**Kick-off: star-tracking mount with camera head**

We are a start-up selling to amateur astronomers. They want to photograph the night sky with lenses they already own, without learning to aim a telescope. We need a motorized mount that finds and follows stars, with a camera head for EF lenses. Plan for 50 a year. The first users' comments will change the design, so money tied to one version is money lost. It is a mid-priced product.

**Performance**
- Payload: 4 kg at the lens flange.
- Slewing: 3 degrees a second.
- Pointing steps: 0.5 arcsecond or finer, with no dead travel on reversing.
- Exposures last a few seconds at 300 mm and are added up by software, so slow turning of the picture is acceptable.
- It may turn any number of times either way. Only the supply lead may hang outside.
- If power fails, the lens must not drop.

**Size and use**
- Without head and tripod: at most 200 mm wide, 220 mm deep and 360 mm high.
- Ready for use with desk tripod and a 75-300 mm lens: at most 6.5 kg.
- Used outdoors on dry nights, summer and winter.
- Owners retune and repair it with hand tools.

**It must fit**
- Our folding desk tripod (34 mm plate, 1/4-20 UNC stud) and ordinary photo tripods.
- EF bayonet, 44 mm from flange to sensor.
- The software team's computer (85 x 56 mm, holes 58 x 49 mm), camera board and lens controller.
- A 24 V supply with a 5.5 x 2.1 mm barrel plug.
- Later heads, which bring two stepper motors of their own.

**Shop**
We have a lathe, a small mill, a laser cutter, resin printers, filament printers that take a 180 mm cube, and a soldering bench. Outside firms offer sheet metal, machining, casting, moulding, circuit boards and catalogue drive parts.

# The design

## What the lens and the sky ask

The lens flange can sit 37 mm behind the tilting axis and 49 mm above it, which is 61 mm away. The payload then needs 4 x 9.81 x 0.061 = 2.4 N m. I allow 0.7 N m for the head itself (0.9 kg within 80 mm), so the axis must give 3.1 N m.

A 0.9 degree stepper at 32 microsteps makes 12,800 steps a turn. Steps of 0.5 arcsecond need a reduction of at least 1,296,000 / (12,800 x 0.5) = 203:1.

## Choices that shape the mount

| Question | Chosen | Rejected, and why |
|---|---|---|
| Axes | One upright, one level | A tilted polar axis must be aligned to the pole. With even 1 kg of counterweight, 5.6 kg becomes 6.6 kg. |
| Reduction | Five toothed belts, 405:1 | A bought 100:1 strain-wave gear gives 1.0 arcsecond steps. A worm needs play to run, and play is dead travel. |
| Number of belts | 3:1 four times, then 5:1 | Dropping one 3:1 stage leaves 135:1 and 0.75 arcsecond. |
| Leads through the joints | Slip rings | A cable loop limits the turns. |
| Structure | Printed PETG | Moulds would be lost at the first change. Aluminium walls of equal thickness weigh over twice as much. |

Four stages of 5:1 would also be fine enough, but they don't fit. A 100-tooth wheel needs 88 mm between its centre and the output axis to pass the 80 mm bearing tower. With the output axis near the housing's middle line and 56 mm from one end, it gets at most 79 mm.

The column is two stacked housings, 170 x 178 mm in outline. One lies flat for azimuth and one stands up for altitude. Both hold the same reducer.

## Five belts in one box

The belts have 3 mm pitch, are 9 mm wide, and lie on five levels 14 mm apart. They zigzag between two fixed 8 mm steel bars. Each bar carries two compound pulleys of 60 and 20 teeth.

- **Limit:** the last belt bears 82 N steadily. On the 100-tooth wheel that is 82 x 0.0477 = 3.9 N m, against 3.1 needed. It jumps at about 8 N m.
- **Earlier belts:** each carries a third of the next, so 27, 9, 3 and 1 N.
- **Motor:** 3.1 / 405 = 0.008 N m before losses, against 0.25 N m at 1 A. Slewing at 3 degrees a second is 202.5 rpm.
- **Bars:** held at both ends. At the jump, 168 N acts 11 mm from the brace on a 61 mm span. That gives 1.5 N m and about 30 MPa, before the belt's pretension.

The motor slides to tighten the first belt. Idlers on four swinging arms press on the backs of the others. Each is drawn by one M5 screw reached from outside, since the right tension shifts between summer and winter.

## A joint that doesn't rock

Each output hub runs in two 55 x 72 x 9 mm sealed bearings, 39 mm between centres. On the altitude axis the lens hangs 68.5 mm beyond the nearer one. The far bearing takes 39.2 x 68.5 / 39 = 69 N and the near one 108 N. On azimuth the payload stands up to 131 mm off the axis, which puts about 132 N on each. These bearings are rated in kilonewtons.

The inner spacer is 0.15 mm shorter than the outer, which takes up the end play. Whether the hub's grip lasts in winter, when plastic shrinks more than steel, has to be worked out. Two 5 mm dowels at each end of the hub carry the torque: 8 N m at 20 mm radius is 200 N each.

On azimuth the hub stands still on the base, and the housing walks round it with its motor.

## The lens hangs out to one side

A deep spine runs from the altitude hub to a 24 mm wide saddle, where a clamp grips the lens controller. The camera hangs on the controller's thread, so the chassis doesn't disturb the 44 mm to the sensor. A 40 mm fan cools the computer through a duct in the rear panel.

## Power and data through turning joints

The azimuth ring has two 10 A circuits. The altitude ring has twelve of 2 A: two for power, two for data and eight for the later heads' motors. Both are 22 mm capsules inside the output pulleys. Within the column, and within the head, plugs for power, data and motors don't interchange, but the controller's four motor plugs are alike, so they must be marked. Ties hold the loom off the belts. The 24 V line is fused on the controller.

## Pieces for fifty a year

| Pieces | Material | Process and what it asks |
|---|---|---|
| Housings, brace, base, head chassis | PETG | Filament printed; bar sockets and dowel holes reamed |
| Cover, shell, panels, bracket, slip ring stays | PETG | Filament printed, mostly with slopes in place of supports |
| Pulleys, idlers | PETG | Printed with the axis upright, so the nozzle draws teeth and rims; small bearing seats and dowel holes reamed |
| Hubs | PETG | Printed with stock, then turned, drilled and reamed |
| Arms, lids, adjusters, lens clamp | PETG | Printed so that the pull runs along the layers |
| Spacers, bearing caps, motor plates | PETG | Printed solid |
| Controller, breakout | FR4 | Circuit boards, soldered here |
| Bars, dowels, bearings, belts, motors, slip rings | Steel, rubber and others | Bought |

The tripod's stud enters a steel rivet nut, whose head pulls on a 23.4 mm washer instead of on plastic.

## Building and reopening it

1. Press the small bearings into pulleys and idlers, and close the arms round their idlers.
2. Stack bars, motor, pulleys, belts and arms in the housing, level by level.
3. Add main bearings, cap, hub, output pulley, last belt and last arm, then the brace and slip ring. Set the belts.
4. Slide the altitude drive down two bars onto the azimuth housing.
5. Fit electronics, cover, base and tripod, then build the head on its hub.

Changing belts 1 to 4 means taking off the brace, slip ring and output pulley. The hub stays in its bearings, but the ring's leads must be unplugged first, which means opening the head or unscrewing the base. On the altitude axis the cover and electronics come off first; on the azimuth axis the whole altitude drive has to be lifted off.

## Check against the brief

| Target | Verdict |
|---|---|
| 4 kg at the flange | Met at the joints: 3.1 of 3.9 N m. A 4 kg lens may have its centre up to 100 mm ahead of the flange (3.8 N m, with the head estimated); beyond that the last belt is overloaded. Missed on the desk tripod, where only about 3 degrees of tilt remain before it tips (estimate, to be tested), so this load wants a full-size tripod. Three detachable outriggers on the base, at most 40 mm high where the antenna sweeps over them, must widen the desk tripod's stance; their reach has to be worked out with the saddle moved out as asked below, and they add weight. They hold up release, and the model below doesn't have them yet. |
| 3 degrees a second | Met, at 202.5 motor rpm, needing 0.008 of 0.25 N m |
| Steps of 0.5 arcsecond | Met: 0.25 |
| No dead travel; sharp stars at 300 mm | Dead travel: missed as drawn. The belts' teeth have over 0.1 mm of play in their grooves, or over 400 arcseconds at the last wheel, so the grooves must be made tighter. Sharp stars: to be tested. No encoder sees an eccentric pulley, so the pulleys' run-out has to be worked out. |
| Endless turning, one outside lead | Met with the 75-300 mm lens, but missed with a hand controller plugged in: its lead is a second one and winds up, so it must become wireless. On the desk tripod the tilting axis is 240 mm above the table, and legs and outriggers take up to 40 mm of that, so a lens that reaches more than 200 mm from the axis can strike them when it points down. So the controller stops the lens at level, below which there are no stars, unless the owner has set a shorter lens or a taller tripod. A tilt sensor on the head's breakout board tells it the angle. Full turns with such lenses take a taller tripod, if the client agrees. |
| Lens stays up without power | To be tested. It rests on the motor's detent torque, multiplied by 405, so the motor must hold 3.8 / 405 = 0.009 N m, or get a brake. |
| 200 x 220 x 360 mm | Met: 170 x 190 x 320, over the hub's dowels |
| 6.5 kg | 5.6 kg estimated, and 0.2 kg more with the stop button; to be weighed with the outriggers, new saddle and clutches, for which 0.7 kg is left |
| Dry nights, summer and winter | To be tested. The column has open slots and must not stand in rain. |
| Hand tools | Met for the drives, though belts 1 to 4 are slow to change, and setting the first belt means opening the column to loosen the motor plate. Met for the computer: a breakout soldered to its 40 pins would tie the two together, so the breakout has a socket that pulls off them. The socket lifts the board by 8.5 mm, which leaves 38 mm between its tallest plug and the shell. |
| Tripod, lens, computer, camera and supply fits | Met for tripod, computer, camera, lens controller, supply and lenses up to 75 mm across over the first 67 mm from the flange. Missed for thicker lenses, which touch the head. The saddle must stand further out and the front panel be hollowed wider, as far as the thickest lens within 4 kg asks; that has to be worked out, costs stability on the desk tripod, and isn't in the model yet. |
| Later heads | Met for motors that add under 0.6 A to the 1.4 A on the 2 A fuse: eight circuits and two parked plugs |
| 50 a year, open to change | Met for tooling: no moulds, only reaming jigs. The printing hours have to be worked out |
| Mid-priced | Not costed; parts and hours have to be added up |

Two more weak spots stay open. There is no clutch, so in a snag the last belt jumps and the owner aligns again; one has to be added. And 4 kg tilts the optical axis by an estimated 0.1 degree, still to be measured; the software must correct it.

A third is a hazard. An axis can pin a hand with up to 8 N m, and the plug lies under the turning column. So a latching stop button sits in the supply lead, 1 m from the plug, while the head with the 75-300 mm lens sweeps only 0.24 m round the upright axis. On a tall tripod it is strapped to a leg. The model draws only the lead's first stretch, without the button. Pressed, it cuts the 24 V line. The lens then rests on the detent torque, which can also keep a hand pinned until the axis is pushed back, at worst until the last belt jumps. So the clutch must also free the axis by hand; the model has none yet.

design.py (build123d, millimetres) builds the pieces and their assembly, and ends with product, the parts list, where each made piece names the folder of its shop programs. Its other words: bodies: what moves as one, the first standing still; joins: how the copies of a body hold; joints: a tree, each at 0 in the pose drawn; couples: gears, screws, belts and cables; cables: drawn only; order: each copy with the way it comes from, and how far; show: about six seconds of the product at work; yearly: how many are made in a year; spec: the ratings, loads, sizes and flows of such a product; drives: what moves each axis; tools: tool points with their payload. Part 1 of 4:

FILE: design.py
"""A printed two-axis telescope mount with five belt stages an axis, carrying a camera head for EF lenses."""
import functools
import math
from collections import defaultdict, namedtuple

from build123d import *


UP = (Align.CENTER, Align.CENTER, Align.MIN)
CUT = Mode.SUBTRACT
CENTRE = (0, 0)


def polar(radius, angle, about=CENTRE):
    return about[0] + radius * math.cos(math.radians(angle)), about[1] + radius * math.sin(math.radians(angle))


def circle_of(count, radius, first=0):
    return [polar(radius, first + 360 * k / count) for k in range(count)]


def square_of(length, width, about=CENTRE):
    return [(about[0] + i * length / 2, about[1] + j * width / 2) for i in (-1, 1) for j in (-1, 1)]


def whole_layers(height):
    """The nearest height below that the two housings can be printed to."""
    return LAYER * math.floor(round(height / LAYER, 3))


# ---- Fits and screws
LAYER = 0.3  # of the two housings
PRESS, SMALL_PRESS, MAIN_PRESS = 0.05, 0.07, 0.09  # interference in plastic; that of the flanged and of the main bearings' seats
END_FLOAT = 0.4  # over each stack on a bar, so that the brace never loads its bearings
PLAY = 0.3  # between printed pieces that slip together
LEAD_IN = 0.5
Screw = namedtuple("Screw", "d length pilot clear pocket bridge")  # bridge: the step of a seat that is printed over its pocket
M5 = Screw(5, 20, 4, 5.5, 10.5, 0.4)  # thread-forming screws for plastic
M25 = Screw(2.5, 8, 2, 2.9, 5.4, 0.2)
M2 = Screw(2, 6, 1.6, 2.4, 4.6, 0.2)
M5_HEAD = 4.4  # room for the head's height
M3_CLEAR, M3_SINK = 3.4, 6.8
BOSS_D, TUBE_D = 12, 14.5  # round an M5's pilot hole, round its head
DOWEL_D, DOWEL_L, DOWEL_OUT = 5, 16, 7.5  # ISO 2338; how far it stands out of the hub
DOWEL_PRESS, DOWEL_SLIP, DOWEL_HOLE = 4.97, 5.07, 9  # the reamed holes that grip it, and that slip over a pair of them; the depth of the latter

# ---- Column
TRIPOD_H, BASE_D, BASE_H, BASE_GAP = 43, 109, 30, 2
COLUMN_W, COLUMN_X, COLUMN_EDGE = 170, -4, 1.5  # width, middle line beside the azimuth axis, chamfer
FRAME_L, AXIS_EDGE = 178, 56  # a housing's length, and its output axis from the near end
AZIMUTH_H = whole_layers(110)
ALTITUDE_H = 99
WALL = 4
ALTITUDE = 34
PAYLOAD = 4  # kg
COLUMN_Z = TRIPOD_H + BASE_H + BASE_GAP
ALTITUDE_Z = COLUMN_Z + AZIMUTH_H + AXIS_EDGE
FAR_END = FRAME_L - AXIS_EDGE
SLOTS, SLOT_L, SLOT_W, SLOT_TURN = [(-39, 26.5), (-49, 38.5)], 19.5, 6, 54.5  # in the altitude housing's face
SEAM_X, SEAM_RIB, SEAM_GRIP = COLUMN_W / 2 - 7.5, 15, whole_layers(7)  # ribs that join the two housings
SEAM_SCREWS = [(side * x, depth) for side in (-1, 1) for x, depth in ((40, 7.5), (SEAM_X, 7.5), (SEAM_X, 88.5))]  # across, behind the face
SEAM_BARS = [(side * SEAM_X, 44) for side in (-1, 1)]
AZIMUTH_SCREWS, AZIMUTH_BARS = ([(COLUMN_X + x, depth - AXIS_EDGE) for x, depth in places] for places in (SEAM_SCREWS, SEAM_BARS))  # the same, in plan
COVER_WALL, COVER_TOP, COVER_GRIP, COVER_LIP = 3, 42, 6, 4  # cover
COVER_SCREWS = [(side * SEAM_X, -10) for side in (-1, 1)]

# ---- Reducer, the same on both axes: origin on the output axis in the housing's outer face, z inward
PITCH, BELT_W, BELT_BACK, BELT_LAND = 3, 9, 0.8, 0.38  # HTD 3M; back and land from the pitch line
BELT_TOOTH = [(1.1, 0), (0.88, 0.55), (0.65, 0.94), (0.35, 1.15)]  # half a tooth: along the belt, depth
GROOVE_DEPTH, GROOVE_R, GROOVE_MOUTH = 1.3, 0.95, 2.4
SMALL, LARGE, OUTPUT = 20, 60, 100  # teeth: four stages of 3 to 1 and one of 5 to 1, 405 to 1 in all
BELT_TEETH = {1: 79, 2: 71, 3: 71, 4: 71, 5: 116}  # 237, 213 and 348 long
LEVEL_STEP = 14
LEVEL = {stage: 18 + LEVEL_STEP * (stage - 1) for stage in BELT_TEETH}  # the middle of each belt
TOOTH_FACE, WHEEL_W, FLANGE = 9.4, 12, 1  # between the flanges, over them, their height above the teeth
BAR_D, BAR_L, BAR_BOSS, BAR_EDGE = 8, 80, 15, 1
BAR_PRESS, BAR_SLIP = BAR_D - PRESS, BAR_D + 0.2  # holes that grip a bar, and printed ones that slip over it
BRACE_SOCKET = BAR_D + 0.1  # reamed, with room to go over all four bars at once; the belts keep the play to one side
EVEN_BAR = polar(73, 131.5)  # carries compound pulleys 2 and 4
ODD_BAR = polar(41.6, 26.5, EVEN_BAR)  # carries 1 and 3; at these centres the arms take belts 0.5 short to 1.7 long
REAR_PIVOT, FRONT_PIVOT = (-50, 95), (-62, -6)  # arms A and C, arms B and D
SMALL_OD, SMALL_W, SMALL_RIM, SMALL_RIM_T = 12, 3.5, 13.6, 0.8  # flanged bearing MF128ZZ, which leaves 1.9 under the teeth of a small wheel
SMALL_INNER, SMALL_OUTER, COLLAR_D = 9.1, 11.3, 10  # the faces of its rings end here; a collar touches the inner one only
ARM_T, SPACER_D = 13, 11
PULLEY_FOOT, PULLEY_TOP = -3.5, 20.5  # a compound pulley's two bearing faces, from the middle of its large wheel
SHORT_SPACER, LONG_SPACER = 2 * LEVEL_STEP - PULLEY_TOP + PULLEY_FOOT, 2 * LEVEL_STEP - ARM_T  # a turning wheel stays 1.5 from every pier and arm
PULLEY_RECESS, PULLEY_BORE, PULLEY_WEB, PULLEY_SEAT = 15, 10, 4, 4.1  # the seat's depth from the bearing's face
BAR_SEATS = {ODD_BAR: whole_layers(LEVEL[1] + PULLEY_FOOT - SHORT_SPACER), EVEN_BAR: whole_layers(LEVEL[2] + PULLEY_FOOT - SHORT_SPACER),
             REAR_PIVOT: whole_layers(LEVEL[2] - ARM_T / 2), FRONT_PIVOT: whole_layers(LEVEL[3] - ARM_T / 2)}  # where each stack begins
BAR_TOPS = {ODD_BAR: LEVEL[3] + PULLEY_TOP + SHORT_SPACER + END_FLOAT, EVEN_BAR: LEVEL[4] + PULLEY_TOP + SHORT_SPACER + END_FLOAT,
            REAR_PIVOT: LEVEL[4] + ARM_T / 2 + LONG_SPACER + END_FLOAT, FRONT_PIVOT: LEVEL[5] + ARM_T / 2 + END_FLOAT}  # where the brace ends it
BAR_FEET = {bar: whole_layers(3 if bar == ODD_BAR else 11) for bar in BAR_SEATS}  # the floors of the sockets
BAR_ENDS = {bar: foot + BAR_L + LEAD_IN for bar, foot in BAR_FEET.items()}  # and of those in the brace
SEAM_FOOT, SEAM_SOCKET = whole_layers(AZIMUTH_H - BAR_L / 2), BAR_L / 2 + LEAD_IN  # a seam bar's floor in the lower housing, its socket's depth in the upper
AXLE_D, AXLE_HOLE = BAR_D - 0.1, BAR_D + 0.1  # an idler's axle, and the lid's hole for its end; the belt keeps the play to one side
IDLER_D, ARM_EYE, ARM_NOSE, ARM_BOSS, ARM_GAP, ARM_SPLIT, ARM_SEAT = 17, 15, 13, 9, 0.4, 0.9, 3.7  # the last: the seat of the screws' heads
IDLER_FLOAT, IDLER_BACK_OFF = 0.2, 2.6  # each way on its axle; how far arm B swings back for the shortest belt, in degrees
ADJUSTER_D, ADJUSTER_TAIL, ADJUSTER_H, ADJUSTER_PLAY = 11, 4, 10, 0.2  # a round nut with a flat tail; its play on each side
PULL_SEAT, PULL_RIB, PAD_D, PAD_SLOT = 3, 15, 17.5, 8.5  # the wall under a tension screw's head, and its width; the pad round the adjuster
Pull = namedtuple("Pull", "seat heading z gap")  # a tension screw: under its head, the way that its head faces, height, take-up
Arm = namedtuple("Arm", "pivot reach swing pull screws")  # swing: its angle with the belt slack, and overtight; screws: radius and angle from the pivot
SIDE_SEAT = COLUMN_W / 2 - M5_HEAD
# the take-up ends, with the pad against the screw's seat, before an idler can pinch its belt on a wheel
ARMS = {**{stage: Arm(REAR_PIVOT, 26, (-8, -20), Pull((-71, FAR_END - M5_HEAD), 90, LEVEL[stage], 2.2), [(13, -14), (9.5, 70), (11.5, 158)]) for stage in (2, 4)},
        3: Arm(FRONT_PIVOT, 55.5, (52, 59), Pull((-SIDE_SEAT, 15), 180, LEVEL[3], 1.7), [(42, 55), (28, 62), (10.5, 75)]),
        5: Arm(FRONT_PIVOT, 37, (90, 76), Pull((-75, -28.5), 180, LEVEL[5], 3), [(24, 82), (10.5, 82), (11, -85)])}
MOTOR_S, MOTOR_L, MOTOR_HOLES, MOTOR_PILOT, MOTOR_SHAFT, MOTOR_SHAFT_L = 42.3, 40, 31, 22, 5, 24  # NEMA 17
MOTOR_CAPS, MOTOR_CORNER, MOTOR_PLUG_Z, MOTOR_PLUG_L = (8, 9), 4.5, -35.5, 6
PINION_HUB, PINION_FLANGE, PINION_FACE = 7.5, 1.2, 10.3
PLATE_T, PLATE_SLOTS, PLATE_TRAVEL = 4, (22, 55), 5
PLATE_Z = LEVEL[1] + 14.7  # the motor plate's front face
MOTOR_PULL = Pull((SIDE_SEAT + COLUMN_X, ODD_BAR[1]), 0, PLATE_Z + PLATE_T - ADJUSTER_H / 2 - ADJUSTER_PLAY, 2.5)
MAIN_ID, MAIN_OD, MAIN_W, MAIN_INNER, MAIN_OUTER = 55, 72, 9, 60, 67  # bearing 6811-2RS; the faces of its rings end here
MAIN_Z, MAIN_SPAN = 6, 30
PRELOAD = 0.15  # the inner spacer is so much shorter than the outer, which takes up the end play of both bearings
DRAW_GAP = 0.6  # left under the cap and under the output pulley, so that their screws squeeze the bearings' rings
OUTER_TOP = MAIN_Z + 2 * MAIN_W + MAIN_SPAN
INNER_TOP = OUTER_TOP - PRELOAD
MAIN_BORE, MAIN_JOURNAL, UPPER_JOURNAL = MAIN_OD - MAIN_PRESS, MAIN_ID + MAIN_PRESS, MAIN_ID + PRESS
TOWER_D, TOWER_H = 80, OUTER_TOP + 4 * LAYER
RIB_SIDES, RIB_H = (-3, 9), 36  # the ribs that stay the tower against the last belt's pull
CAP_Z, CAP_T, CAP_LUG, CAP_CIRCLE = TOWER_H + DRAW_GAP, 5, 10, 41.5
CAP_TURNS = [173 + 53 * k for k in range(6)]  # the lugs leave free the side where the pulleys and idler B run
CAP_SCREWS = [polar(CAP_CIRCLE, turn) for turn in CAP_TURNS]
HUB_D, HUB_OUT, HUB_TOP, HUB_BORE, HUB_PILOT, HUB_SPIGOT = 64, 4, round(INNER_TOP - DRAW_GAP, 1), 24, 30, 3
HUB_CIRCLE, HUB_GRIP, HUB_HOLE, HUB_RELIEF = 20, 6, 16, 0.3  # the hub is a little thinner between its two seats
HUB_SEATS = MAIN_Z + MAIN_W + 1, INNER_TOP - MAIN_W - 1  # where the lower one ends, and the upper one begins
HUB_SCREWS, DOWEL_TURNS = circle_of(6, HUB_CIRCLE), (30, 270)  # the dowels carry the torque, and let each piece on one way round only
HUB_ENDS = (-HUB_OUT, 1), (HUB_TOP, -1)  # each face, and the way into it
HUB_DOWELS = [polar(HUB_CIRCLE, turn) for turn in DOWEL_TURNS]
OUTPUT_TOP = LEVEL[5] + WHEEL_W / 2
OUTPUT_LIP = 0.5  # the output pulley's coned flange is so much thicker, for a rim of three layers
BRACE_Z, BRACE_T, BRACE_POSTS = BAR_TOPS[EVEN_BAR], 9, [(-62, -44), (14, 110), (-22, 110), (-73, 84)]
BRACE_TOP = BRACE_Z + BRACE_T
RING_D, RING_FLANGE, RING_FLANGE_T, RING_HOLE, RING_STUB, RING_STUB_L = 22, 44.5, 2.4, 5.5, 7.8, 9  # 22 mm capsule slip rings
POWER_RING_L, SIGNAL_RING_L, RING_SCREWS = 19, 26, circle_of(3, 17.5, 90)
RING_TOP = OUTPUT_TOP + RING_FLANGE_T + RING_STUB_L
STAY_TURN, STAY_T, STAY_W, STAY_SEAT, STAY_SCREWS = 115, 4, 10, 2.6, [(57, -8), (57, 8)]
STAY_TIP, STAY_TIE = 6, 10  # from the axis
TIE_W, TIE_T, TIE_LOOP = 2.5, 1, 9.5

# ---- Wiring
Series = namedtuple("Series", "name amps pitch sides end wall floor height mated")  # sides, end: the plug beside and beyond its pins
VH = Series("VH", 10, 3.96, (-4, 2.9), 1.15, 0.8, 3.2, 10.9, 16.5)  # JST
XH = Series("XH", 3, 2.5, (-2.6, 1.55), 1.65, 0.8, 2, 7, 9.8)
PH = Series("PH", 2, 2, (-2.3, 1.2), 1.45, 0.5, 1.5, 6, 8)
Plug = namedtuple("Plug", "series ways")  # within the column, and within the head, each job has a plug that fits no other
MAIN_PLUG, FEED_PLUG, COIL_PLUG = Plug(VH, 2), Plug(XH, 2), Plug(XH, 4)  # a board's supply, 24 V to the head, motors
FAN_PLUG, SERIAL_PLUG, LENS_PLUG, RECEIVER_PLUG = (Plug(PH, ways) for ways in (2, 3, 4, 5))
INLINE_D, INLINE_L = 10, 20  # each half of a barrel connector in a lead
HEAVY_WIRE, POWER_WIRE, MOTOR_WIRE, SIGNAL_WIRE, COAX, RIBBON = 2.1, 1.6, 1.2, 1, 1.1, 0.3  # across the insulation
SUPPLY_LEAD = 2.1  # each of its two cores
SUPPLY_WAY = [(69, -88, 5), (86, -100, SUPPLY_LEAD / 2 + 0.5), (160, -115, SUPPLY_LEAD / 2)]  # how the supply lead falls to the floor
BEND = 3.5  # a wire's radius of bend, in diameters

# ---- Controller, in the altitude reducer's frame
BOARD_T, STANDOFF_L, VH_HOLE = 1.6, 10, 1.7
CONTROLLER_L, CONTROLLER_W, CONTROLLER_AT = 120, 80, (20, 66)
CONTROLLER_HOLES = square_of(CONTROLLER_L - 9, CONTROLLER_W - 9)
CHANNELS, CHANNEL_X, CHANNEL_STEP = ("azimuth", "altitude", "focuser", "rotator"), 35, 18
CONTROLLER_SOCKETS = {"supply": (MAIN_PLUG, (53, -25)), "head power": (FEED_PLUG, (53, -4)), "serial": (SERIAL_PLUG, (-53, -25)),
                      **{name: (COIL_PLUG, (CHANNEL_X, CHANNEL_STEP * (k - 1.5))) for k, name in enumerate(CHANNELS)}}
HAND_PORT, HAND_PEGS = 20, (8, 10.16)  # RJ12 jack for the hand controller: along the board's right edge; its pegs from that edge, and apart
BRACKET_T, BRACKET_FOOT, BRACKET_SCREWS = 4, 22, [(-4, 113), (70, 113)]
BRACKET_REST, BRACKET_LEG = (58, 25), (-36, 62)  # it bears on a post and on the brace when plugs are pushed home
BRACKET_GAP = 0.5  # under that leg at rest, so that the bracket always seats on the housing
TIE_Y, TIE_XS = 8, (49, 66)  # on a tab of the bracket
CONTROLLER_Z = ALTITUDE_H + BRACKET_T + STANDOFF_L

# ---- Base: its socket faces +x
BASE_WALL, BASE_CORE, BASE_EDGE, BASE_FLAT = 3, 66, 0.8, 10  # the flat is a 45 degree cut on the lower edge
BASE_TURN, BASE_SEAT = 30, BASE_H + BASE_GAP - HUB_OUT  # the hub's holes stand so far round from the socket; the floor of its pilot
BASE_SCREWS, BASE_DOWELS = circle_of(6, HUB_CIRCLE, BASE_TURN), [polar(HUB_CIRCLE, BASE_TURN + turn) for turn in DOWEL_TURNS]
BASE_INLINE, BASE_RIB = (0, 40, 20), 15  # where the barrel connector lies, and the height of the ribs that its leads cross
NUT_D, NUT_L, NUT_HEAD, NUT_HEAD_T, TRIPOD_THREAD = 9.9, 14, 13, 0.7, 6.35  # hexagonal rivet nut 1/4-20 UNC, NUT_D across its flats
WASHER_BORE, WASHER_D, WASHER_T, WASHER_Z = 11.9, 23.4, 1.6, 13  # SAE 7/16, under the nut's head
JACK_WALL, JACK_SPANNER = 4, 15.5  # under the socket's nut; the way for a 10 mm box spanner
JACK_THREAD, JACK_FLANGE, JACK_L, JACK_TAG, PLUG_D, PLUG_L = 8, 12, 12, 4, 5.5, 32  # barrel 5.5 x 2.1
JACK_PLACE = Pos(BASE_D / 2 - BASE_FLAT / 2, 0, BASE_FLAT / 2) * Rot(0, 135, 0)

# ---- Tripod
LEG_PIVOT, LEG_SLOPE, LEG_L, LEG_W, LEG_TONGUE, FORK_W, FORK_END = (14, 28.5), 9.5, 136.5, 15, 11, 30, 19.5
FOOT_W, FOOT_R, RIVET_D, TRIPOD_PLATE, TRIPOD_STUD = 10.5, 6, 3, 34, 7
LEG_TURNS = (90, 210, 330)

# ---- Head: origin on the altitude axis in the hub's face, x along the lens, z away from the column
HEAD_REAR, HEAD_FRONT, HEAD_BOTTOM, HEAD_SHOULDER, HEAD_THROAT, FLANGE_X = -130, 30, -83, 31, -38.5, -37
LENS_Y, LENS_Z, HEAD_CROWN = 49, 54, 41  # the crown is rounded about the optical axis
HEAD_TOP, HEAD_W = LENS_Y + HEAD_CROWN, LENS_Z + HEAD_CROWN
HEAD_CHIN, SHOULDER_R, THROAT_R, HEAD_EDGE, HEAD_WALL, TROUGH_R = 14, 30, 13, 1.2, 3, 37.5
TRAY_T, TRAY_H, FOOT_T = 4, 16, 7
SHELL_SCREWS, SHELL_POST, SHELL_GRIP = [(-101.5, 75), (-48.5, -74)], 56, 6
FRONT_SCREWS = [(20, -72), (20, -50), (20, -28)]
REAR_SCREWS = [(-120, -72), (-120, 14), (-120, 56)]
RELEASE_TURN, NOTCH_W, NOTCH_L = 31, 17, 16
ADAPTER_D, ADAPTER_FLANGE, ADAPTER_FLANGE_T, SENSOR, CS_BACK = 44, 65, 7, 44, 12.5  # EF: 44 to the sensor; CS mount: 12.5
EF_THROAT, EF_TUBE, EF_LUG, EF_TWIST, C_THREAD = 54, 50.5, 3, 60, 25.4
DRUM_D, DRUM_H, DRUM_NOTCH, HEAD_DOWELS = 56, 40, (-16, 8, 20), [(-x, y) for x, y in HUB_DOWELS]  # the chassis's boss on the hub
SADDLE_W, CLAMP_W, CLAMP_SPAN, CLAMP_EAR, CLAMP_GAP = 24, 20.5, 61, 5.5, 0.5  # the clamp is narrower, to pass the lens release
SADDLE_XS = FLANGE_X - ADAPTER_FLANGE_T - SADDLE_W, FLANGE_X - ADAPTER_FLANGE_T  # the lens controller's flange lies against the saddle
CLAMP_X, CLAMP_HOLES = SADDLE_XS[0] + CLAMP_W / 2, square_of(10.5, CLAMP_SPAN)
CLAMP_SCREWS = [(CLAMP_X + x, LENS_Y + y) for x, y in CLAMP_HOLES]
CAMERA_S, CAMERA_HOLES, CAMERA_BACK = 38, 30, FLANGE_X - SENSOR - 3
COMPUTER_L, COMPUTER_W, COMPUTER_AT, COMPUTER_POST, COMPUTER_STANDOFF = 85, 56, (-84, -24), 8, 15
COMPUTER_HOLES = square_of(58, 49, (10, 0))
COMPUTER_PORTS = [(-19, 14.5, 16), (-1, 14.5, 16), (17.8, 16, 13.5)]  # two USB stacks and Ethernet: place, width, height
HEADER_AT, HEADER_PITCH, HEADER_H, PIN_SOCKET_H = (10, -24.5), 2.54, 2.5, 8.5  # the last: the breakout's socket for the computer's pins
HEADER_PINS = [((9.5 - k) * HEADER_PITCH, side * HEADER_PITCH / 2) for k in range(20) for side in (1, -1)]  # pins 1 to 40
BREAKOUT_L, BREAKOUT_W, BREAKOUT_EDGE = 52, 22, 3.5  # origin in the middle of the header
TILT_AT, TILT_SENSOR = (0, -7), (5, 3, 1)  # accelerometer on the breakout
BREAKOUT_SOCKETS = {"supply": (MAIN_PLUG, (21, -13)), "lens": (LENS_PLUG, (4, -15)), "serial": (SERIAL_PLUG, (-6, -15)),
                    "receiver": (RECEIVER_PLUG, (-17, -15)), "fan": (FAN_PLUG, (13, -15))}
COMPUTER_Z = COMPUTER_POST + COMPUTER_STANDOFF
CAMERA_PORT, AERIAL_PORT = (-3, 25, 4), (-23, 14, 1.5)  # on the computer: place and height
COOLER_AT, COOLER, COOLER_FIN = (8.5, 1), (55, 40, 16), 9
COOLER_PINS = square_of(48, 33, COOLER_AT)
FAN_S, FAN_T, FAN_BORE, FAN_HUB, FAN_HOLES, FAN_SCREW_L = 40, 10, 37.4, 21, square_of(32, 32), 16  # on the heat sink
FAN_AT, FAN_Z = (COMPUTER_AT[0] + COOLER_AT[0], COMPUTER_AT[1] + COOLER_AT[1]), COMPUTER_Z + BOARD_T + COOLER[2]
DUCT_WALL, DUCT_FLOOR, DUCT_ROOF, DUCT_GAP = 2, 48, 85, 0.6  # leads outside air to the fan
VENT_L, VENT_W, VENT_STEP, VENT_Z, OUTLET_Y = 30, 3.5, 5.5, 66, -40
HEAD_INLINE, INLINE_POST = (-4, -20.5, 47), 8  # the barrel connector on the chassis's boss
CONVERTER_AT, CONVERTER, CONVERTER_EARS, CONVERTER_PORT = (-13, -56), (36, 26, 16), [(-22, 0), (22, 0)], 11
CONVERTER_SOCKETS = {"output": (MAIN_PLUG, (-CONVERTER_PORT, 0)), "feed": (FEED_PLUG, (CONVERTER_PORT, 0))}
RECEIVER_AT, RECEIVER, RECEIVER_HOLES, RECEIVER_PORT = (-91, 17), (42, 20), [(-18, 0), (8, 0)], 16
PARKED = {"focuser": (-26, -33), "rotator": (-7, -34)}  # pockets for the plugs that only other heads use
ANTENNA_X, ANTENNA_Z, ANTENNA_TIP, SHELF_Y, SHELF_T, SMA_D, SMA_NUT = -116, 36, 161, 75, 3, 6.35, 2

# ---- Lens: z along the optical axis from the flange, x toward the head's top
LENS_D, ZOOM_START, GRIP_START, GRIP_END, TRIM_END, FOCUS_START, FOCUS_END = 71, 16.5, 37, 76, 77.5, 96.5, 115
BARREL_D, BARREL_START, NOSE_START, NOSE_END, CAP_END, FILTER_D = 60.5, 85, 178.5, 190, 198, 58
SLEEVE_D, CORE_D, ZOOM_TRAVEL, ZOOM_TURN, FOCUS_TURN = 63, 66, 63, 90, 100
SWITCH_TURN, SEAM_TURN = 78, 97


# ======== Belt geometry
def pitch_radius(teeth):
    return teeth * PITCH / (2 * math.pi)


def wraps(wheels):
    """For a band that runs anticlockwise over wheels (x, y, r), r negative where it is pressed inward:
    each wheel with the angle at which the band arrives, the angle of wrap and the straight run that follows."""
    runs = []
    for (x1, y1, r1), (x2, y2, r2) in zip(wheels, wheels[1:] + wheels[:1]):
        apart = math.hypot(x2 - x1, y2 - y1)
        lean = math.asin((r1 - r2) / apart)
        runs.append((math.atan2(y2 - y1, x2 - x1) + lean - math.pi / 2, apart * math.cos(lean)))
    found = []
    for wheel, (arrives, _), (leaves, run) in zip(wheels, runs[-1:] + runs, runs):
        way = math.copysign(1, wheel[2])
        found.append((wheel, arrives, way * (way * (leaves - arrives) % math.tau), run))
    return found


def band_length(wheels):
    return sum(r * wrap + run for (_, _, r), _, wrap, run in wraps(wheels))


def band_point(path, along, out):
    """The point that lies so far along a band, and so far outside it."""
    for (x, y, r), arrives, wrap, run in path * 3:
        if along <= r * wrap + run:
            angle, straight = arrives + min(along, r * wrap) / r, max(along - r * wrap, 0)
            return x + (r + out) * math.cos(angle) - straight * math.sin(angle), y + (r + out) * math.sin(angle) + straight * math.cos(angle)
        along -= r * wrap + run


def belt_wheels(stage, setting):
    """Large wheel, small wheel and idler of a stage. setting: the motor's distance in stage 1, the arm's angle in the others."""
    large = (*CENTRE, pitch_radius(OUTPUT)) if stage == 5 else (*(ODD_BAR if stage % 2 else EVEN_BAR), pitch_radius(LARGE))
    if stage == 1:
        return [large, (*polar(setting, 0, ODD_BAR), pitch_radius(SMALL))]
    arm = ARMS[stage]
    return [large, (*(EVEN_BAR if stage % 2 else ODD_BAR), pitch_radius(SMALL)), (*polar(arm.reach, setting, arm.pivot), -IDLER_D / 2 - BELT_BACK)]


def tensioned(stage):
    """The wheels of a stage with its belt just taut."""
    slack, tight = ARMS[stage].swing if stage in ARMS else (50, 60)
    for _ in range(40):
        middle = (slack + tight) / 2
        slack, tight = (middle, tight) if band_length(belt_wheels(stage, middle)) < BELT_TEETH[stage] * PITCH else (slack, middle)
    return belt_wheels(stage, slack)


def meshed():
    """From the output back to the motor: where each belt's first tooth lies, and how its small wheel must stand to mesh."""
    first_tooth, turn, angle = {}, {}, math.radians(-ALTITUDE)
    for stage in sorted(WHEELS, reverse=True):
        (large, arrives, wrap, run), (small, reaches, _, _) = wraps(WHEELS[stage])[:2]
        first_tooth[stage] = (angle - arrives) * large[2] % PITCH
        angle = reaches + (first_tooth[stage] - large[2] * wrap - run) % PITCH / small[2]
        turn[stage] = math.degrees(angle)
    return first_tooth, turn


WHEELS = {stage: tensioned(stage) for stage in BELT_TEETH}
FIRST_TOOTH, SMALL_TURN = meshed()
MOTOR_AT = WHEELS[1][1][:2]
IDLERS = {stage: WHEELS[stage][2][:2] for stage in ARMS}
PLATE_SCREWS = square_of(*PLATE_SLOTS, MOTOR_AT)


# ======== Features that many pieces share
def rounds(places, d, z0, z1, mode=Mode.ADD):
    """Upright bosses, or with CUT holes, from z0 to z1."""
    with Locations(*[(x, y, z0) for x, y in places]):
        Cylinder(d / 2, z1 - z0, align=UP, mode=mode)


def block(xs, ys, zs, mode=Mode.ADD):
    """A box between two values of x, of y and of z."""
    with Locations((sum(xs) / 2, sum(ys) / 2, sum(zs) / 2)):
        Box(abs(xs[1] - xs[0]), abs(ys[1] - ys[0]), abs(zs[1] - zs[0]), mode=mode)


def hexagon(across, z0, z1, mode=Mode.ADD):
    with BuildSketch(Plane.XY.offset(z0)) as flats:
        RegularPolygon(across / 2, 6, major_radius=False)
    extrude(flats.sketch, amount=z1 - z0, mode=mode)


def piers(places, size, z0, z1, xs=(), ys=(), near=17, mode=Mode.ADD):
    """Square posts (or with CUT shafts) with cut corners, each drawn out to those of the lines xs and ys that are near it."""
    for place in places:
        spans = [[at - size / 2, at + size / 2, *[line for line in lines if abs(line - at) < near]] for at, lines in zip(place, (xs, ys))]
        with BuildSketch(Pos(*[(min(span) + max(span)) / 2 for span in spans], z0)) as plan:
            Rectangle(*[max(span) - min(span) for span in spans])
            chamfer(plan.vertices(), size / 5)
        extrude(plan.sketch, amount=z1 - z0, mode=mode)


def mouths(places, d, z, facing=1):
    """Lead-in chamfers on upright holes that open at z, upward or (facing -1) downward."""
    with Locations(*[Pos(x, y, z - facing * LEAD_IN) * Rot(90 - 90 * facing, 0, 0) for x, y in places]):
        Cone(d / 2, d / 2 + LEAD_IN, LEAD_IN, align=UP, mode=CUT)


def bridged_seats(places, screw, z, up=1, square=False):
    """Screw seats that face the print bed: the nozzle spans each pocket with a slot first, and then with a square."""
    width = screw.clear + 0.1
    for length, depth in ((screw.pocket, screw.bridge), (width, 2 * screw.bridge)):
        with BuildSketch(*[Pos(x, y, z) for x, y in places]) as gaps:
            Rectangle(length, width)
            if not square:
                Circle(screw.pocket / 2, mode=Mode.INTERSECT)
        extrude(gaps.sketch, amount=up * depth, mode=CUT)


def section(*points):
    """A half section through (radius, z), to be revolved about z."""
    with BuildSketch(Plane.XZ, mode=Mode.PRIVATE) as half:
        Polygon(*points, align=None)
    return half.sketch


def outline(discs, z=0):
    """A flat face drawn tight round discs (x, y, r), listed anticlockwise; a negative r is a hollow."""
    path = [[(*polar(r, math.degrees(arrives + part * wrap), (x, y)), z) for part in (0, 0.5, 1)] for (x, y, r), arrives, wrap, _ in wraps(discs)]
    edges = []
    for arc, following in zip(path, path[1:] + path[:1]):
        edges += [Edge.make_three_point_arc(*arc), Edge.make_line(arc[2], following[0])]
    return Face(Wire(edges))


def raised(face, height, mode=Mode.ADD):
    extrude(face, amount=height, dir=(0, 0, 1), mode=mode)


def teardrop(plane, d, length):
    """A lying hole along the plane's normal, with a blunt point toward its x, so that it prints without support."""
    r, crown = d / 2, d / 2 + 0.4
    with BuildSketch(plane) as hole:
        Circle(r)
        Polygon(CENTRE, polar(r, -45), (crown, crown - r * math.sqrt(2)), (crown, r * math.sqrt(2) - crown), polar(r, 45), align=None)
    extrude(hole.sketch, amount=length, mode=CUT)


def corbel(place, size, z0, z1, root):
    """A square boss that grows out of a wall at root, on a slope that prints without support."""
    out = Vector(place) - Vector(root)
    reach = out.length + size / 2
    with BuildSketch(Plane(Vector(root), out, out.cross(Vector(0, 0, 1)))) as side:
        Polygon((0, z0 - 1.2 * reach), (reach, z0), (reach, z1), (0, z1), align=None)
    extrude(side.sketch, amount=size / 2, both=True)


def tower(z0, z1):
    """The bearing tower's outline, with six lugs."""
    with BuildSketch(Plane.XY.offset(z0)) as plan:
        Circle(TOWER_D / 2)
        with Locations(*[Rot(0, 0, turn) * Pos(CAP_CIRCLE + CAP_LUG / 2, 0) for turn in CAP_TURNS]):
            Trapezoid(1.6 * CAP_LUG, 0.9 * CAP_LUG, 60, rotation=-90, align=(Align.CENTER, Align.MAX))
    extrude(plan.sketch, amount=z1 - z0)


def tip_radius(teeth):
    return pitch_radius(teeth) - BELT_LAND


def toothed(teeth, z):
    """The outline of an HTD 3M wheel, with a groove on +x."""
    tip, edges = tip_radius(teeth), []
    floor = tip - GROOVE_DEPTH + GROOVE_R
    mouth = math.sqrt(tip**2 - GROOVE_MOUTH**2 / 4)
    flank = polar(GROOVE_R, 110, (floor, 0))
    groove = [(mouth, -GROOVE_MOUTH / 2), (flank[0], -flank[1]), (tip - GROOVE_DEPTH, 0), flank, (mouth, GROOVE_MOUTH / 2)]
    for k in range(teeth):
        a, b, c, d, e = [Vector(x, y, z).rotate(Axis.Z, 360 * k / teeth) for x, y in groove]
        crest, following = Vector(tip, 0, z).rotate(Axis.Z, 360 * (k + 0.5) / teeth), a.rotate(Axis.Z, 360 / teeth)
        edges += [Edge.make_line(a, b), Edge.make_three_point_arc(b, c, d), Edge.make_line(d, e), Edge.make_three_point_arc(e, crest, following)]
    return Face(Wire(edges))


def flanged_wheel(teeth, z, up=1):
    """Teeth centred on z between two flanges; the one that prints last, toward up, is coned."""
    tip, inner, outer = tip_radius(teeth), TOOTH_FACE / 2, WHEEL_W / 2
    raised(toothed(teeth, z - inner), TOOTH_FACE)
    rounds([CENTRE], 2 * (tip + FLANGE), *sorted((z - up * outer, z - up * inner)))
    revolve(section((0, z + up * inner), (tip, z + up * inner), (tip + FLANGE, z + up * (inner + FLANGE)), (tip + FLANGE, z + up * outer), (0, z + up * outer)), Axis.Z)


def plug_body(plug, mode=Mode.ADD, tight=0):
    """A JST plug with its two keys; origin on the board, in the middle of a row of pins along y."""
    kind, last = plug.series, plug.series.pitch * (plug.ways - 1) / 2
    block((kind.sides[0] + tight, kind.sides[1] - tight), (tight - last - kind.end, last + kind.end - tight), (kind.floor, kind.mated), mode)
    for y in (-last, last):
        block((0, kind.sides[1] + kind.wall), (y - 0.5, y + 0.5), (kind.floor + 1.5, kind.mated), mode)


def dowel_holes(places, z, facing):
    """Holes in a face at z that slip over the hub's dowels."""
    rounds(places, DOWEL_SLIP, *sorted((z, z - facing * DOWEL_HOLE)), CUT)
    mouths(places, DOWEL_SLIP, z, facing)


def on_pull(pull, along, across=0):
    """A point in plan, measured from under a tension screw's head."""
    return polar(across, pull.heading + 90, polar(along, pull.heading, pull.seat))


def pull_block(pull, alongs, width, zs, mode=Mode.ADD):
    (x0, y0), (x1, y1) = on_pull(pull, alongs[0], -width / 2), on_pull(pull, alongs[1], width / 2)
    block((x0, x1), (y0, y1), zs, mode)


def pull_hole(pull, crown=1):
    """The seat of a tension screw's head; crown: the way that is up in the printer."""
    for along, d, length in ((0, M5.pocket, 15), (-PULL_SEAT, M5.clear, PULL_SEAT)):
        teardrop(Plane((*on_pull(pull, along), pull.z), (0, 0, crown), (*polar(1, pull.heading), 0)), d, length)


def pad_centre(pull):
    return on_pull(pull, -PULL_SEAT - pull.gap - PAD_D / 2)


def pad_pocket(pull):
    """The pocket in which an adjuster is captive and can swivel a little, and the slot for its screw."""
    with BuildSketch(Pos(*pad_centre(pull), pull.z) * Rot(0, 0, pull.heading)) as room:
        Circle(ADJUSTER_D / 2 + ADJUSTER_PLAY)
        with Locations((-ADJUSTER_TAIL - 3 * ADJUSTER_PLAY, 0)):
            Rectangle(ADJUSTER_D, ADJUSTER_D, align=(Align.MAX, Align.CENTER), mode=CUT)
    extrude(room.sketch, amount=ADJUSTER_H / 2 + ADJUSTER_PLAY, both=True, mode=CUT)
    pull_block(pull, (-M5.length - 2 * PULL_SEAT, 0), PAD_SLOT, (pull.z - M5.clear / 2, pull.z + M5.clear / 2), CUT)


# ======== Printed pieces of the column
def wall_lines(middle):
    """Lines just inside a housing's outer faces, to which its posts run."""
    return [middle + side * (COLUMN_W / 2 - 1) for side in (-1, 1)], [1 - AXIS_EDGE, FAR_END - 1]


def reducer_housing(middle, height):
    """The tray that carries one reducer; middle: where its middle line lies beside the output axis."""
    left, right = middle - COLUMN_W / 2, middle + COLUMN_W / 2
    with BuildPart() as housing:
        block((left, right), (-AXIS_EDGE, FAR_END), (0, height))
        chamfer(housing.edges() - housing.edges().group_by(Axis.Z)[-1], COLUMN_EDGE)
        block((left + WALL, right - WALL), (WALL - AXIS_EDGE, FAR_END - WALL), (WALL, height), CUT)
        # bearing tower, with lugs for the cap
        tower(WALL, TOWER_H)
        block((left + 1, 0), RIB_SIDES, (WALL, RIB_H))
        block((0, right - 1), [-y for y in RIB_SIDES], (WALL, RIB_H))
        block((RIB_SIDES[0], -RIB_SIDES[0]), (1 - AXIS_EDGE, 0), (WALL, RIB_H))
        backed_off = Vector(FRONT_PIVOT) + (Vector(IDLERS[3]) - Vector(FRONT_PIVOT)).rotate(Axis.Z, -IDLER_BACK_OFF)
        rounds([(backed_off.X, backed_off.Y)], IDLER_D + 2 * PLAY, BAR_SEATS[FRONT_PIVOT], TOWER_H, CUT)  # room for idler B
        lip, seat = MAIN_OUTER / 2, MAIN_BORE / 2
        revolve(section((0, 0), (lip + LEAD_IN, 0), (lip, LEAD_IN), (lip, MAIN_Z), (seat, MAIN_Z), (seat, TOWER_H - LEAD_IN), (seat + LEAD_IN, TOWER_H), (0, TOWER_H)), Axis.Z, mode=CUT)
        rounds(CAP_SCREWS, M5.pilot, CAP_Z + CAP_T - M5.length - 2, TOWER_H, CUT)
        # sockets for the four bars
        for bar, top in BAR_SEATS.items():
            piers([bar], BAR_BOSS, WALL, top)
            rounds([bar], BAR_PRESS, BAR_FEET[bar], top, CUT)
            mouths([bar], BAR_PRESS, top)
        # two ledges for the motor plate
        piers(PLATE_SCREWS[:2], BOSS_D - 1, WALL, PLATE_Z, xs=[PLATE_SCREWS[2][0] + (BOSS_D - 1) / 2], near=MOTOR_S)
        rounds(PLATE_SCREWS, M5.pilot, PLATE_Z + PLATE_T - M5.length - 2, PLATE_Z, CUT)
        # posts for the brace
        piers(BRACE_POSTS, BOSS_D, WALL, BRACE_Z, *wall_lines(middle))
        rounds(BRACE_POSTS, M5.pilot, BRACE_TOP - M5_HEAD - M5.length - 2, BRACE_Z, CUT)
        # ribs that seat the tension screws; the screw of arm D only passes through
        for pull, wall in ((MOTOR_PULL, right - WALL), (ARMS[3].pull, -left - WALL), (ARMS[4].pull, FAR_END - WALL)):
            inward = wall - abs(pull.seat[pull.heading == 90])
            pull_block(pull, (-PULL_SEAT, inward), PULL_RIB, (WALL, pull.z + PULL_RIB / 2 + 0.5))
        for pull in (MOTOR_PULL, *(arm.pull for arm in ARMS.values())):
            pull_hole(pull)
        teardrop(Plane((left, ARMS[5].pull.seat[1], LEVEL[5]), (0, 0, 1), (1, 0, 0)), M5.pocket, WALL)
    return housing.part


def make_azimuth_housing():
    with BuildPart() as housing:
        add(reducer_housing(COLUMN_X, AZIMUTH_H))
        # ribs under the altitude housing: its screws go up them from below
        piers(AZIMUTH_SCREWS + AZIMUTH_BARS, SEAM_RIB - 1, WALL, AZIMUTH_H, *wall_lines(COLUMN_X))
        piers(AZIMUTH_SCREWS, M5.pocket, 0, AZIMUTH_H - SEAM_GRIP, mode=CUT)
        rounds(AZIMUTH_SCREWS, M5.clear, 0, AZIMUTH_H, CUT)
        bridged_seats(AZIMUTH_SCREWS, M5, AZIMUTH_H - SEAM_GRIP, square=True)
        rounds(AZIMUTH_BARS, BAR_PRESS, SEAM_FOOT, AZIMUTH_H, CUT)
        mouths(AZIMUTH_BARS, BAR_PRESS, AZIMUTH_H)
    return housing.part


def make_altitude_housing():
    inside = COLUMN_W / 2 - WALL
    with BuildPart() as housing:
        add(reducer_housing(0, ALTITUDE_H))
        # the lower edge of the face is only broken, so that the seam is a fine line
        with BuildSketch(Plane.YZ):
            Polygon((-AXIS_EDGE, LEAD_IN), (LEAD_IN - AXIS_EDGE, 0), (WALL - AXIS_EDGE, 0), (WALL - AXIS_EDGE, WALL), (-AXIS_EDGE, WALL), align=None)
        extrude(amount=COLUMN_W / 2 - COLUMN_EDGE, both=True)
        # the two slots in the face, which look onto compound pulley 2
        with BuildSketch() as slots:
            with Locations(*SLOTS):
                Rectangle(SLOT_L, SLOT_W, rotation=SLOT_TURN)
            chamfer(slots.vertices(), SLOT_W / 4)
        extrude(amount=BAR_SEATS[EVEN_BAR], mode=CUT)
        # blocks for the seam's screws and bars
        for places, length in ((SEAM_SCREWS, M5.length - SEAM_GRIP + 1), (SEAM_BARS, SEAM_SOCKET)):
            for x, z in places:
                across = (x - BOSS_D / 2, x + BOSS_D / 2) if abs(x) < SEAM_X else (math.copysign(SEAM_X - 6.5, x), math.copysign(inside, x))
                block(across, (WALL - AXIS_EDGE, length + 2 - AXIS_EDGE), (WALL, min(z + SEAM_RIB / 2, ALTITUDE_H)))
        for x, z in SEAM_SCREWS:
            teardrop(Plane((x, -AXIS_EDGE, z), (0, 0, 1), (0, 1, 0)), M5.pilot, M5.length - SEAM_GRIP + 1)
        for x, z in SEAM_BARS:
            teardrop(Plane((x, -AXIS_EDGE, z), (0, 0, 1), (0, 1, 0)), BAR_SLIP, SEAM_SOCKET)
            with Locations(Plane((x, -AXIS_EDGE, z), z_dir=(0, 1, 0))):
                Cone(BAR_SLIP / 2 + LEAD_IN, BAR_SLIP / 2, LEAD_IN, align=UP, mode=CUT)
        # bosses for the cover and the electronics bracket
        for x, y in COVER_SCREWS:
            corbel((x, y), BOSS_D, ALTITUDE_H - M5.length, ALTITUDE_H, (math.copysign(inside + 1, x), y))
        for x, y in BRACKET_SCREWS:
            corbel((x, y), BOSS_D - 1, ALTITUDE_H - M5.length, ALTITUDE_H, (x, FAR_END - WALL + 1))
        piers([BRACKET_REST], BOSS_D, WALL, BRACE_Z, xs=[inside + WALL - 1], near=COLUMN_W / 2)
        piers([BRACKET_REST], BOSS_D, BRACE_Z, ALTITUDE_H)
        rounds(COVER_SCREWS + BRACKET_SCREWS, M5.pilot, ALTITUDE_H - M5.length + 2, ALTITUDE_H, CUT)
    return housing.part


def make_cover():
    """In the altitude reducer's frame, from the housing's rim: it closes that housing's back and the azimuth housing's top."""
    half, deep = COLUMN_W / 2, FRAME_L - ALTITUDE_H
    lean = (deep - COVER_TOP) / FRAME_L
    with BuildPart() as body:
        with BuildSketch(Plane.YZ):
            Polygon((-AXIS_EDGE, 0), (FAR_END, 0), (FAR_END, COVER_TOP), (-AXIS_EDGE, deep), align=None)
        extrude(amount=half, both=True)
        chamfer(body.edges() - body.edges().group_by(Axis.Z)[0] - body.edges().group_by(Axis.Y)[0], COLUMN_EDGE)
    with BuildPart() as cover:
        add(body.part)
        with BuildSketch(Plane.YZ):
            top = FAR_END - WALL
            Polygon((-AXIS_EDGE, 0), (top, 0), (top, COVER_TOP + WALL * lean - COVER_WALL), (-AXIS_EDGE, deep - COVER_WALL), align=None)
        extrude(amount=half - COVER_WALL, both=True, mode=CUT)
        # screw tubes along the side walls, on a ramp
        for x, y in COVER_SCREWS:
            wall = math.copysign(half - 1.5, x)
            ramp = [(x, y, TUBE_D / 2), (wall, y - TUBE_D / 2 + 1, 1), (wall, y + TUBE_D + 3, 1)]
            raised(outline(ramp if x > 0 else ramp[::-1]), deep)
        add(body.part, mode=Mode.INTERSECT)
        for x, y in COVER_SCREWS:
            teardrop(Plane((x, y, COVER_GRIP), (0, -1, 0), (0, 0, 1)), M5.pocket, deep)
            teardrop(Plane((x, y, 0), (0, -1, 0), (0, 0, 1)), M5.clear, COVER_GRIP)
        # lips that centre it in the housing's rim
        for x, y in COVER_SCREWS:
            start, end = y - SEAM_RIB / 2 + 1, y - 28
            with BuildSketch(Plane.YZ.offset(math.copysign(half - WALL - PLAY, x))):
                Polygon((start, COVER_LIP), (start, 0), (start - COVER_LIP, -COVER_LIP), (end, -COVER_LIP), (end, COVER_LIP), align=None)
            extrude(amount=COVER_WALL, dir=(-x, 0, 0))
            block((math.copysign(half - WALL - PLAY, x), math.copysign(half - COVER_WALL, x)), (end, y - WALL), (0, COVER_LIP))
        # window for the hand controller's plug, and vents over the drivers
        with BuildSketch(Plane.YZ.offset(half)) as window:
            with Locations((CONTROLLER_AT[1] + HAND_PORT - 1.5, CONTROLLER_Z + BOARD_T - ALTITUDE_H + 7)):
                Rectangle(18, 15)
            chamfer(window.vertices().group_by(Axis.X)[0], 4)
        extrude(amount=-COVER_WALL, mode=CUT)
        with BuildSketch():
            with Locations((CONTROLLER_AT[0], CONTROLLER_AT[1] - 10)):
                with GridLocations(10, 0, 9, 1):
                    SlotOverall(36, 3, rotation=90)
        extrude(amount=deep, mode=CUT)
    return cover.part


def make_brace():
    """Holds the upper ends of the four bars; it stays clear of the output pulley, so that it goes on last."""
    front, right, left, side = BRACE_POSTS
    ear, clear, pull = BAR_BOSS / 2, tip_radius(OUTPUT) + FLANGE + 2, ARMS[5].pull
    with BuildPart() as brace:
        raised(outline([(*front, ear), (*CENTRE, -clear), (*polar(clear + ear + 3, 88), ear), (*right, ear), (*polar(1, -90, BRACKET_SCREWS[0]), -ear), (*left, ear),
                        (*REAR_PIVOT, ear + 3), (*side, ear), (-SIDE_SEAT, EVEN_BAR[1], -ear - 2), (*FRONT_PIVOT, ear + 1)], BRACE_Z), BRACE_T)
        pull_block(pull, (-PULL_SEAT, M5_HEAD), PULL_RIB, (pull.z - PULL_RIB / 2, BRACE_TOP))  # lug for the screw of arm D
        pull_block(pull, (-PULL_RIB, 0), PULL_RIB, (BRACE_Z, BRACE_TOP))
        pull_hole(pull, crown=-1)
        for bar, z in BAR_TOPS.items():
            rounds([bar], BAR_BOSS - 1, z, BRACE_TOP)
            rounds([bar], BRACE_SOCKET, z, BAR_ENDS[bar], CUT)
            mouths([bar], BRACE_SOCKET, z, facing=-1)
        rounds(BRACE_POSTS, M5.clear, BRACE_Z, BRACE_TOP, CUT)
        rounds(BRACE_POSTS, M5.pocket, BRACE_TOP - M5_HEAD, BRACE_TOP, CUT)
        bridged_seats(BRACE_POSTS, M5, BRACE_TOP - M5_HEAD, up=-1)
        rounds([polar(across, STAY_TURN + 90, polar(along, STAY_TURN)) for along, across in STAY_SCREWS], M25.pilot, BRACE_TOP - M25.length, BRACE_TOP, CUT)
        rounds([polar(87, STAY_TURN - 2), (-7, 91)], 15, BRACE_Z, BRACE_TOP, CUT)  # windows onto the belts
    return brace.part


def make_bearing_cap():
    """Its spigot enters the tower, and bears on the upper bearing's outer ring."""
    with BuildPart() as cap:
        tower(0, CAP_T)
        rounds([CENTRE], MAIN_OD - PLAY, OUTER_TOP - CAP_Z, 0)
        rounds([CENTRE], MAIN_OUTER, OUTER_TOP - CAP_Z, CAP_T, CUT)
        rounds(CAP_SCREWS, M5.clear, 0, CAP_T, CUT)
    return cap.part


def sleeve(bore, outside, length):
    with BuildPart() as ring:
        rounds([CENTRE], outside, 0, length)
        rounds([CENTRE], bore, 0, length, CUT)
        chamfer(ring.edges().filter_by(GeomType.CIRCLE), 0.2)
    return ring.part


def make_outer_spacer():
    return sleeve(MAIN_OUTER, MAIN_OD - PLAY, MAIN_SPAN)


def make_inner_spacer():
    return sleeve(MAIN_ID + PLAY, MAIN_INNER, MAIN_SPAN - PRELOAD)


def stack_spacer(length):
    with BuildPart() as ring:
        rounds([CENTRE], SPACER_D, 0, length)
        chamfer(ring.edges().filter_by(GeomType.CIRCLE), (SPACER_D - COLLAR_D) / 2)
        rounds([CENTRE], BAR_SLIP, 0, length, CUT)
    return ring.part


def make_short_spacer():
    return stack_spacer(SHORT_SPACER)


def make_long_spacer():
    return stack_spacer(LONG_SPACER)


def hub_outline():
    """Radius and height round the hub's section: the flange, the two bearing seats with the waist between them, the spigot, and the bore."""
    bore, flange, shoulder, pilot, tip = HUB_BORE / 2, HUB_D / 2, MAIN_INNER / 2, (HUB_PILOT - PLAY) / 2, HUB_TOP + HUB_SPIGOT
    lower, upper, waist = MAIN_JOURNAL / 2, UPPER_JOURNAL / 2, (MAIN_ID - HUB_RELIEF) / 2
    return {"flange": [(flange - LEAD_IN, -HUB_OUT), (flange, LEAD_IN - HUB_OUT), (flange, MAIN_Z - 1)],
            "stem": [(shoulder, MAIN_Z - 1), (shoulder, MAIN_Z), (lower, MAIN_Z), (lower, HUB_SEATS[0]), (waist, HUB_SEATS[0] + 1), (waist, HUB_SEATS[1] - 1), (upper, HUB_SEATS[1]),
                     (upper, HUB_TOP - LEAD_IN), (upper - LEAD_IN, HUB_TOP), (pilot, HUB_TOP), (pilot, tip - LEAD_IN), (pilot - LEAD_IN, tip)],
            "bore": [(bore, tip), (bore, LEAD_IN - HUB_OUT), (bore + LEAD_IN, -HUB_OUT)]}


def make_output_hub():
    """Enters both main bearings from outside. Six screws and two dowels take the pulley at one end, and the base or head at the other."""
    with BuildPart() as hub:
        revolve(section(*[corner for run in hub_outline().values() for corner in run]), Axis.Z)
        for face, inward in HUB_ENDS:
            for places, d, depth in ((HUB_SCREWS, M5.pilot, HUB_HOLE), (HUB_DOWELS, DOWEL_PRESS, DOWEL_L - DOWEL_OUT)):
                rounds(places, d, *sorted((face, face + inward * depth)), CUT)
            mouths(HUB_DOWELS, DOWEL_PRESS, face, -inward)
    return hub.part


def make_output_pulley():
    """Its boss bears on the upper bearing's inner ring; the slip ring's case is piloted in its bore."""
    rim, web, seat = tip_radius(OUTPUT) - 5, OUTPUT_TOP - PULLEY_WEB, INNER_TOP + HUB_GRIP
    with BuildPart() as pulley:
        flanged_wheel(OUTPUT, LEVEL[5], up=-1)
        extrude(pulley.faces().sort_by(Axis.Z)[0], amount=OUTPUT_LIP)
        with BuildSketch(Plane.XY.offset(web)):  # pockets between six spokes
            Circle(rim)
            Circle(MAIN_INNER / 2, mode=CUT)
            with PolarLocations(0, 3):
                Rectangle(2 * rim, WALL, mode=CUT)
        extrude(amount=-WHEEL_W, mode=CUT)
        rounds([CENTRE], MAIN_INNER, INNER_TOP, web)
        rounds([CENTRE], RING_D + PLAY, INNER_TOP, OUTPUT_TOP, CUT)
        mouths([CENTRE], RING_D + PLAY, OUTPUT_TOP)
        rounds([CENTRE], HUB_PILOT, INNER_TOP, INNER_TOP + HUB_SPIGOT + LEAD_IN, CUT)
        mouths([CENTRE], HUB_PILOT, INNER_TOP, facing=-1)
        rounds(HUB_SCREWS, M5.clear, INNER_TOP, OUTPUT_TOP, CUT)
        rounds(HUB_SCREWS, M5.pocket, seat, OUTPUT_TOP, CUT)
        bridged_seats(HUB_SCREWS, M5, seat, up=-1)
        dowel_holes(HUB_DOWELS, INNER_TOP, facing=-1)
        rounds(RING_SCREWS, M5.pilot, OUTPUT_TOP + RING_FLANGE_T - M5.length - 1, OUTPUT_TOP, CUT)
    return pulley.part

def make_compound_pulley():
    """60 teeth, with 20 one level higher; origin in the middle of the large wheel.
    The small wheel has no upper flange: a belt slides down onto it, and the next large wheel's flanges guide it."""
    half, seat, bore, tip = WHEEL_W / 2, (SMALL_OD - SMALL_PRESS) / 2, PULLEY_BORE / 2, tip_radius(SMALL)
    floor, top = PULLEY_FOOT + SMALL_RIM_T, PULLEY_TOP - SMALL_RIM_T
    with BuildPart() as pulley:
        flanged_wheel(LARGE, 0)
        with BuildSketch(Plane.XY.offset(PULLEY_WEB - half)):  # pockets between six spokes
            Circle(tip_radius(LARGE) - 4.5)
            Circle(PULLEY_RECESS / 2 + 3, mode=CUT)
            with PolarLocations(0, 3):
                Rectangle(2 * tip_radius(LARGE), 3, mode=CUT)
        extrude(amount=WHEEL_W, mode=CUT)
        rounds([CENTRE], 2 * (tip + FLANGE), half, LEVEL_STEP - TOOTH_FACE / 2)
        raised(toothed(SMALL, half), top - half)
        revolve(section((tip - LEAD_IN, top), (tip + LEAD_IN, top - 2 * LEAD_IN), (tip + LEAD_IN, top)), Axis.Z, mode=CUT)
        revolve(section((0, -half), (PULLEY_RECESS / 2, -half), (PULLEY_RECESS / 2, floor - 0.8), (SMALL_RIM / 2, floor), (seat, floor + 1), (seat, PULLEY_FOOT + PULLEY_SEAT),
                        (bore, PULLEY_FOOT + PULLEY_SEAT + 1.2), (bore, PULLEY_TOP - PULLEY_SEAT - 0.6), (seat, PULLEY_TOP - PULLEY_SEAT), (seat, top - 0.2), (seat + 0.2, top), (0, top)), Axis.Z, mode=CUT)
    return pulley.part


def make_idler():
    """The bearings' flanges stop on cones, which print without support."""
    half, seat, rim = BELT_W / 2, (SMALL_OD - SMALL_PRESS) / 2, SMALL_RIM / 2
    upper = [(seat, half - SMALL_RIM_T - 1), (rim, half - SMALL_RIM_T), (rim + 0.3, half), (IDLER_D / 2 - 0.2, half), (IDLER_D / 2, half - 0.2)]
    with BuildPart() as idler:
        revolve(section(*upper, *[(r, -z) for r, z in reversed(upper)]), Axis.Z)
    return idler.part


def arm_points(stage):
    """Seen from an arm's pivot: its idler, its tension screw, and its three closing screws."""
    arm = ARMS[stage]
    idler, seat = ((x - arm.pivot[0], y - arm.pivot[1]) for x, y in (IDLERS[stage], arm.pull.seat))
    return idler, arm.pull._replace(seat=seat, z=0), [polar(*screw) for screw in arm.screws]


def arm_half(stage, upper):
    """One half of a tension arm, with its eye and the pad that holds the adjuster. The idler's axle stands on the lower half and goes through the lid."""
    idler, pull, screws = arm_points(stage)
    half, cheek, pad = ARM_T / 2, BELT_W / 2 + ARM_GAP, pad_centre(pull)
    ends = [(*idler, ARM_NOSE / 2), (*pad, PAD_D / 2)]
    with BuildPart() as arm:
        raised(outline([(*CENTRE, ARM_EYE / 2), *(ends if pad[1] > 0 else ends[::-1])], -half), ARM_T)
        rounds(screws, ARM_BOSS, -half, half)
        pad_pocket(pull)
        rounds([idler], IDLER_D + 2, -cheek, cheek, CUT)
        for z in (-cheek, BELT_W / 2 + IDLER_FLOAT):  # collars that stop the bearings' inner rings
            rounds([idler], COLLAR_D, z, z + ARM_GAP - IDLER_FLOAT)
        rounds([CENTRE], BAR_SLIP, -half, half, CUT)
        for places, d in (([CENTRE], TOWER_D + 5), (CAP_SCREWS, CAP_LUG + 5)):  # room to swing back at the tower and its lugs
            rounds([(x - ARMS[stage].pivot[0], y - ARMS[stage].pivot[1]) for x, y in places], d, -half, half, CUT)
        split(bisect_by=Plane.XY.offset(ARM_SPLIT), keep=Keep.TOP if upper else Keep.BOTTOM)
        if upper:
            rounds([idler], AXLE_HOLE, ARM_SPLIT, half, CUT)
            rounds(screws, M25.clear, ARM_SPLIT, half, CUT)
            rounds(screws, M25.pocket, ARM_SEAT, half, CUT)
            bridged_seats(screws, M25, ARM_SEAT, up=-1)
        else:
            rounds([idler], AXLE_D, -cheek, half)
            chamfer(arm.edges().group_by(Axis.Z)[-1], 0.3)
            rounds(screws, M25.pilot, ARM_SEAT - M25.length - 1, ARM_SPLIT, CUT)
    return arm.part


def make_arm_ac():
    return arm_half(2, upper=False)


def make_arm_ac_lid():
    return arm_half(2, upper=True)


def make_arm_b():
    return arm_half(3, upper=False)


def make_arm_b_lid():
    return arm_half(3, upper=True)


def make_arm_d():
    return arm_half(5, upper=False)


def make_arm_d_lid():
    return arm_half(5, upper=True)


def make_adjuster():
    """A round nut whose flat tail keeps its hole toward the screw, which comes from +x."""
    with BuildPart() as adjuster:
        Cylinder(ADJUSTER_D / 2, ADJUSTER_H)
        split(bisect_by=Plane.YZ.offset(-ADJUSTER_TAIL))
        Cylinder(M5.pilot / 2, 2 * ADJUSTER_D, rotation=(0, 90, 0), mode=CUT)
    return adjuster.part


def make_motor_plate():
    """Origin on the motor's axis in the front face. The pointed end lies under the motor's plug, and holds the adjuster in a pocket that the motor shuts."""
    pull = MOTOR_PULL._replace(seat=(MOTOR_PULL.seat[0] - MOTOR_AT[0], 0), z=MOTOR_PULL.z - PLATE_Z)
    ear, pad = BOSS_D / 2 - 0.5, pad_centre(pull)
    x, y = (PLATE_SLOTS[0] + PLATE_TRAVEL) / 2, PLATE_SLOTS[1] / 2
    with BuildPart() as plate:
        raised(outline([(x, y, ear), (-x, y, ear), (ear - MOTOR_S / 2, MOTOR_HOLES / 2, ear), (ear - MOTOR_S / 2, -MOTOR_HOLES / 2, ear), (-x, -y, ear), (x, -y, ear),
                        (*pad, PAD_D / 2)]), PLATE_T)
        rounds([pad], PAD_D, pull.z - ARM_T / 2, 0)
        pad_pocket(pull)
        rounds([CENTRE], MOTOR_PILOT + PLAY, -ARM_T, PLATE_T, CUT)
        with BuildSketch():
            with Locations(*square_of(*PLATE_SLOTS)):
                SlotCenterToCenter(PLATE_TRAVEL, M5.clear)
        extrude(amount=PLATE_T, mode=CUT)
        with Locations(*[Pos(x, y) * Rot(180, 0, 0) for x, y in square_of(MOTOR_HOLES, MOTOR_HOLES)]):
            CounterSinkHole(M3_CLEAR / 2, M3_SINK / 2, PLATE_T, 90)
    return plate.part
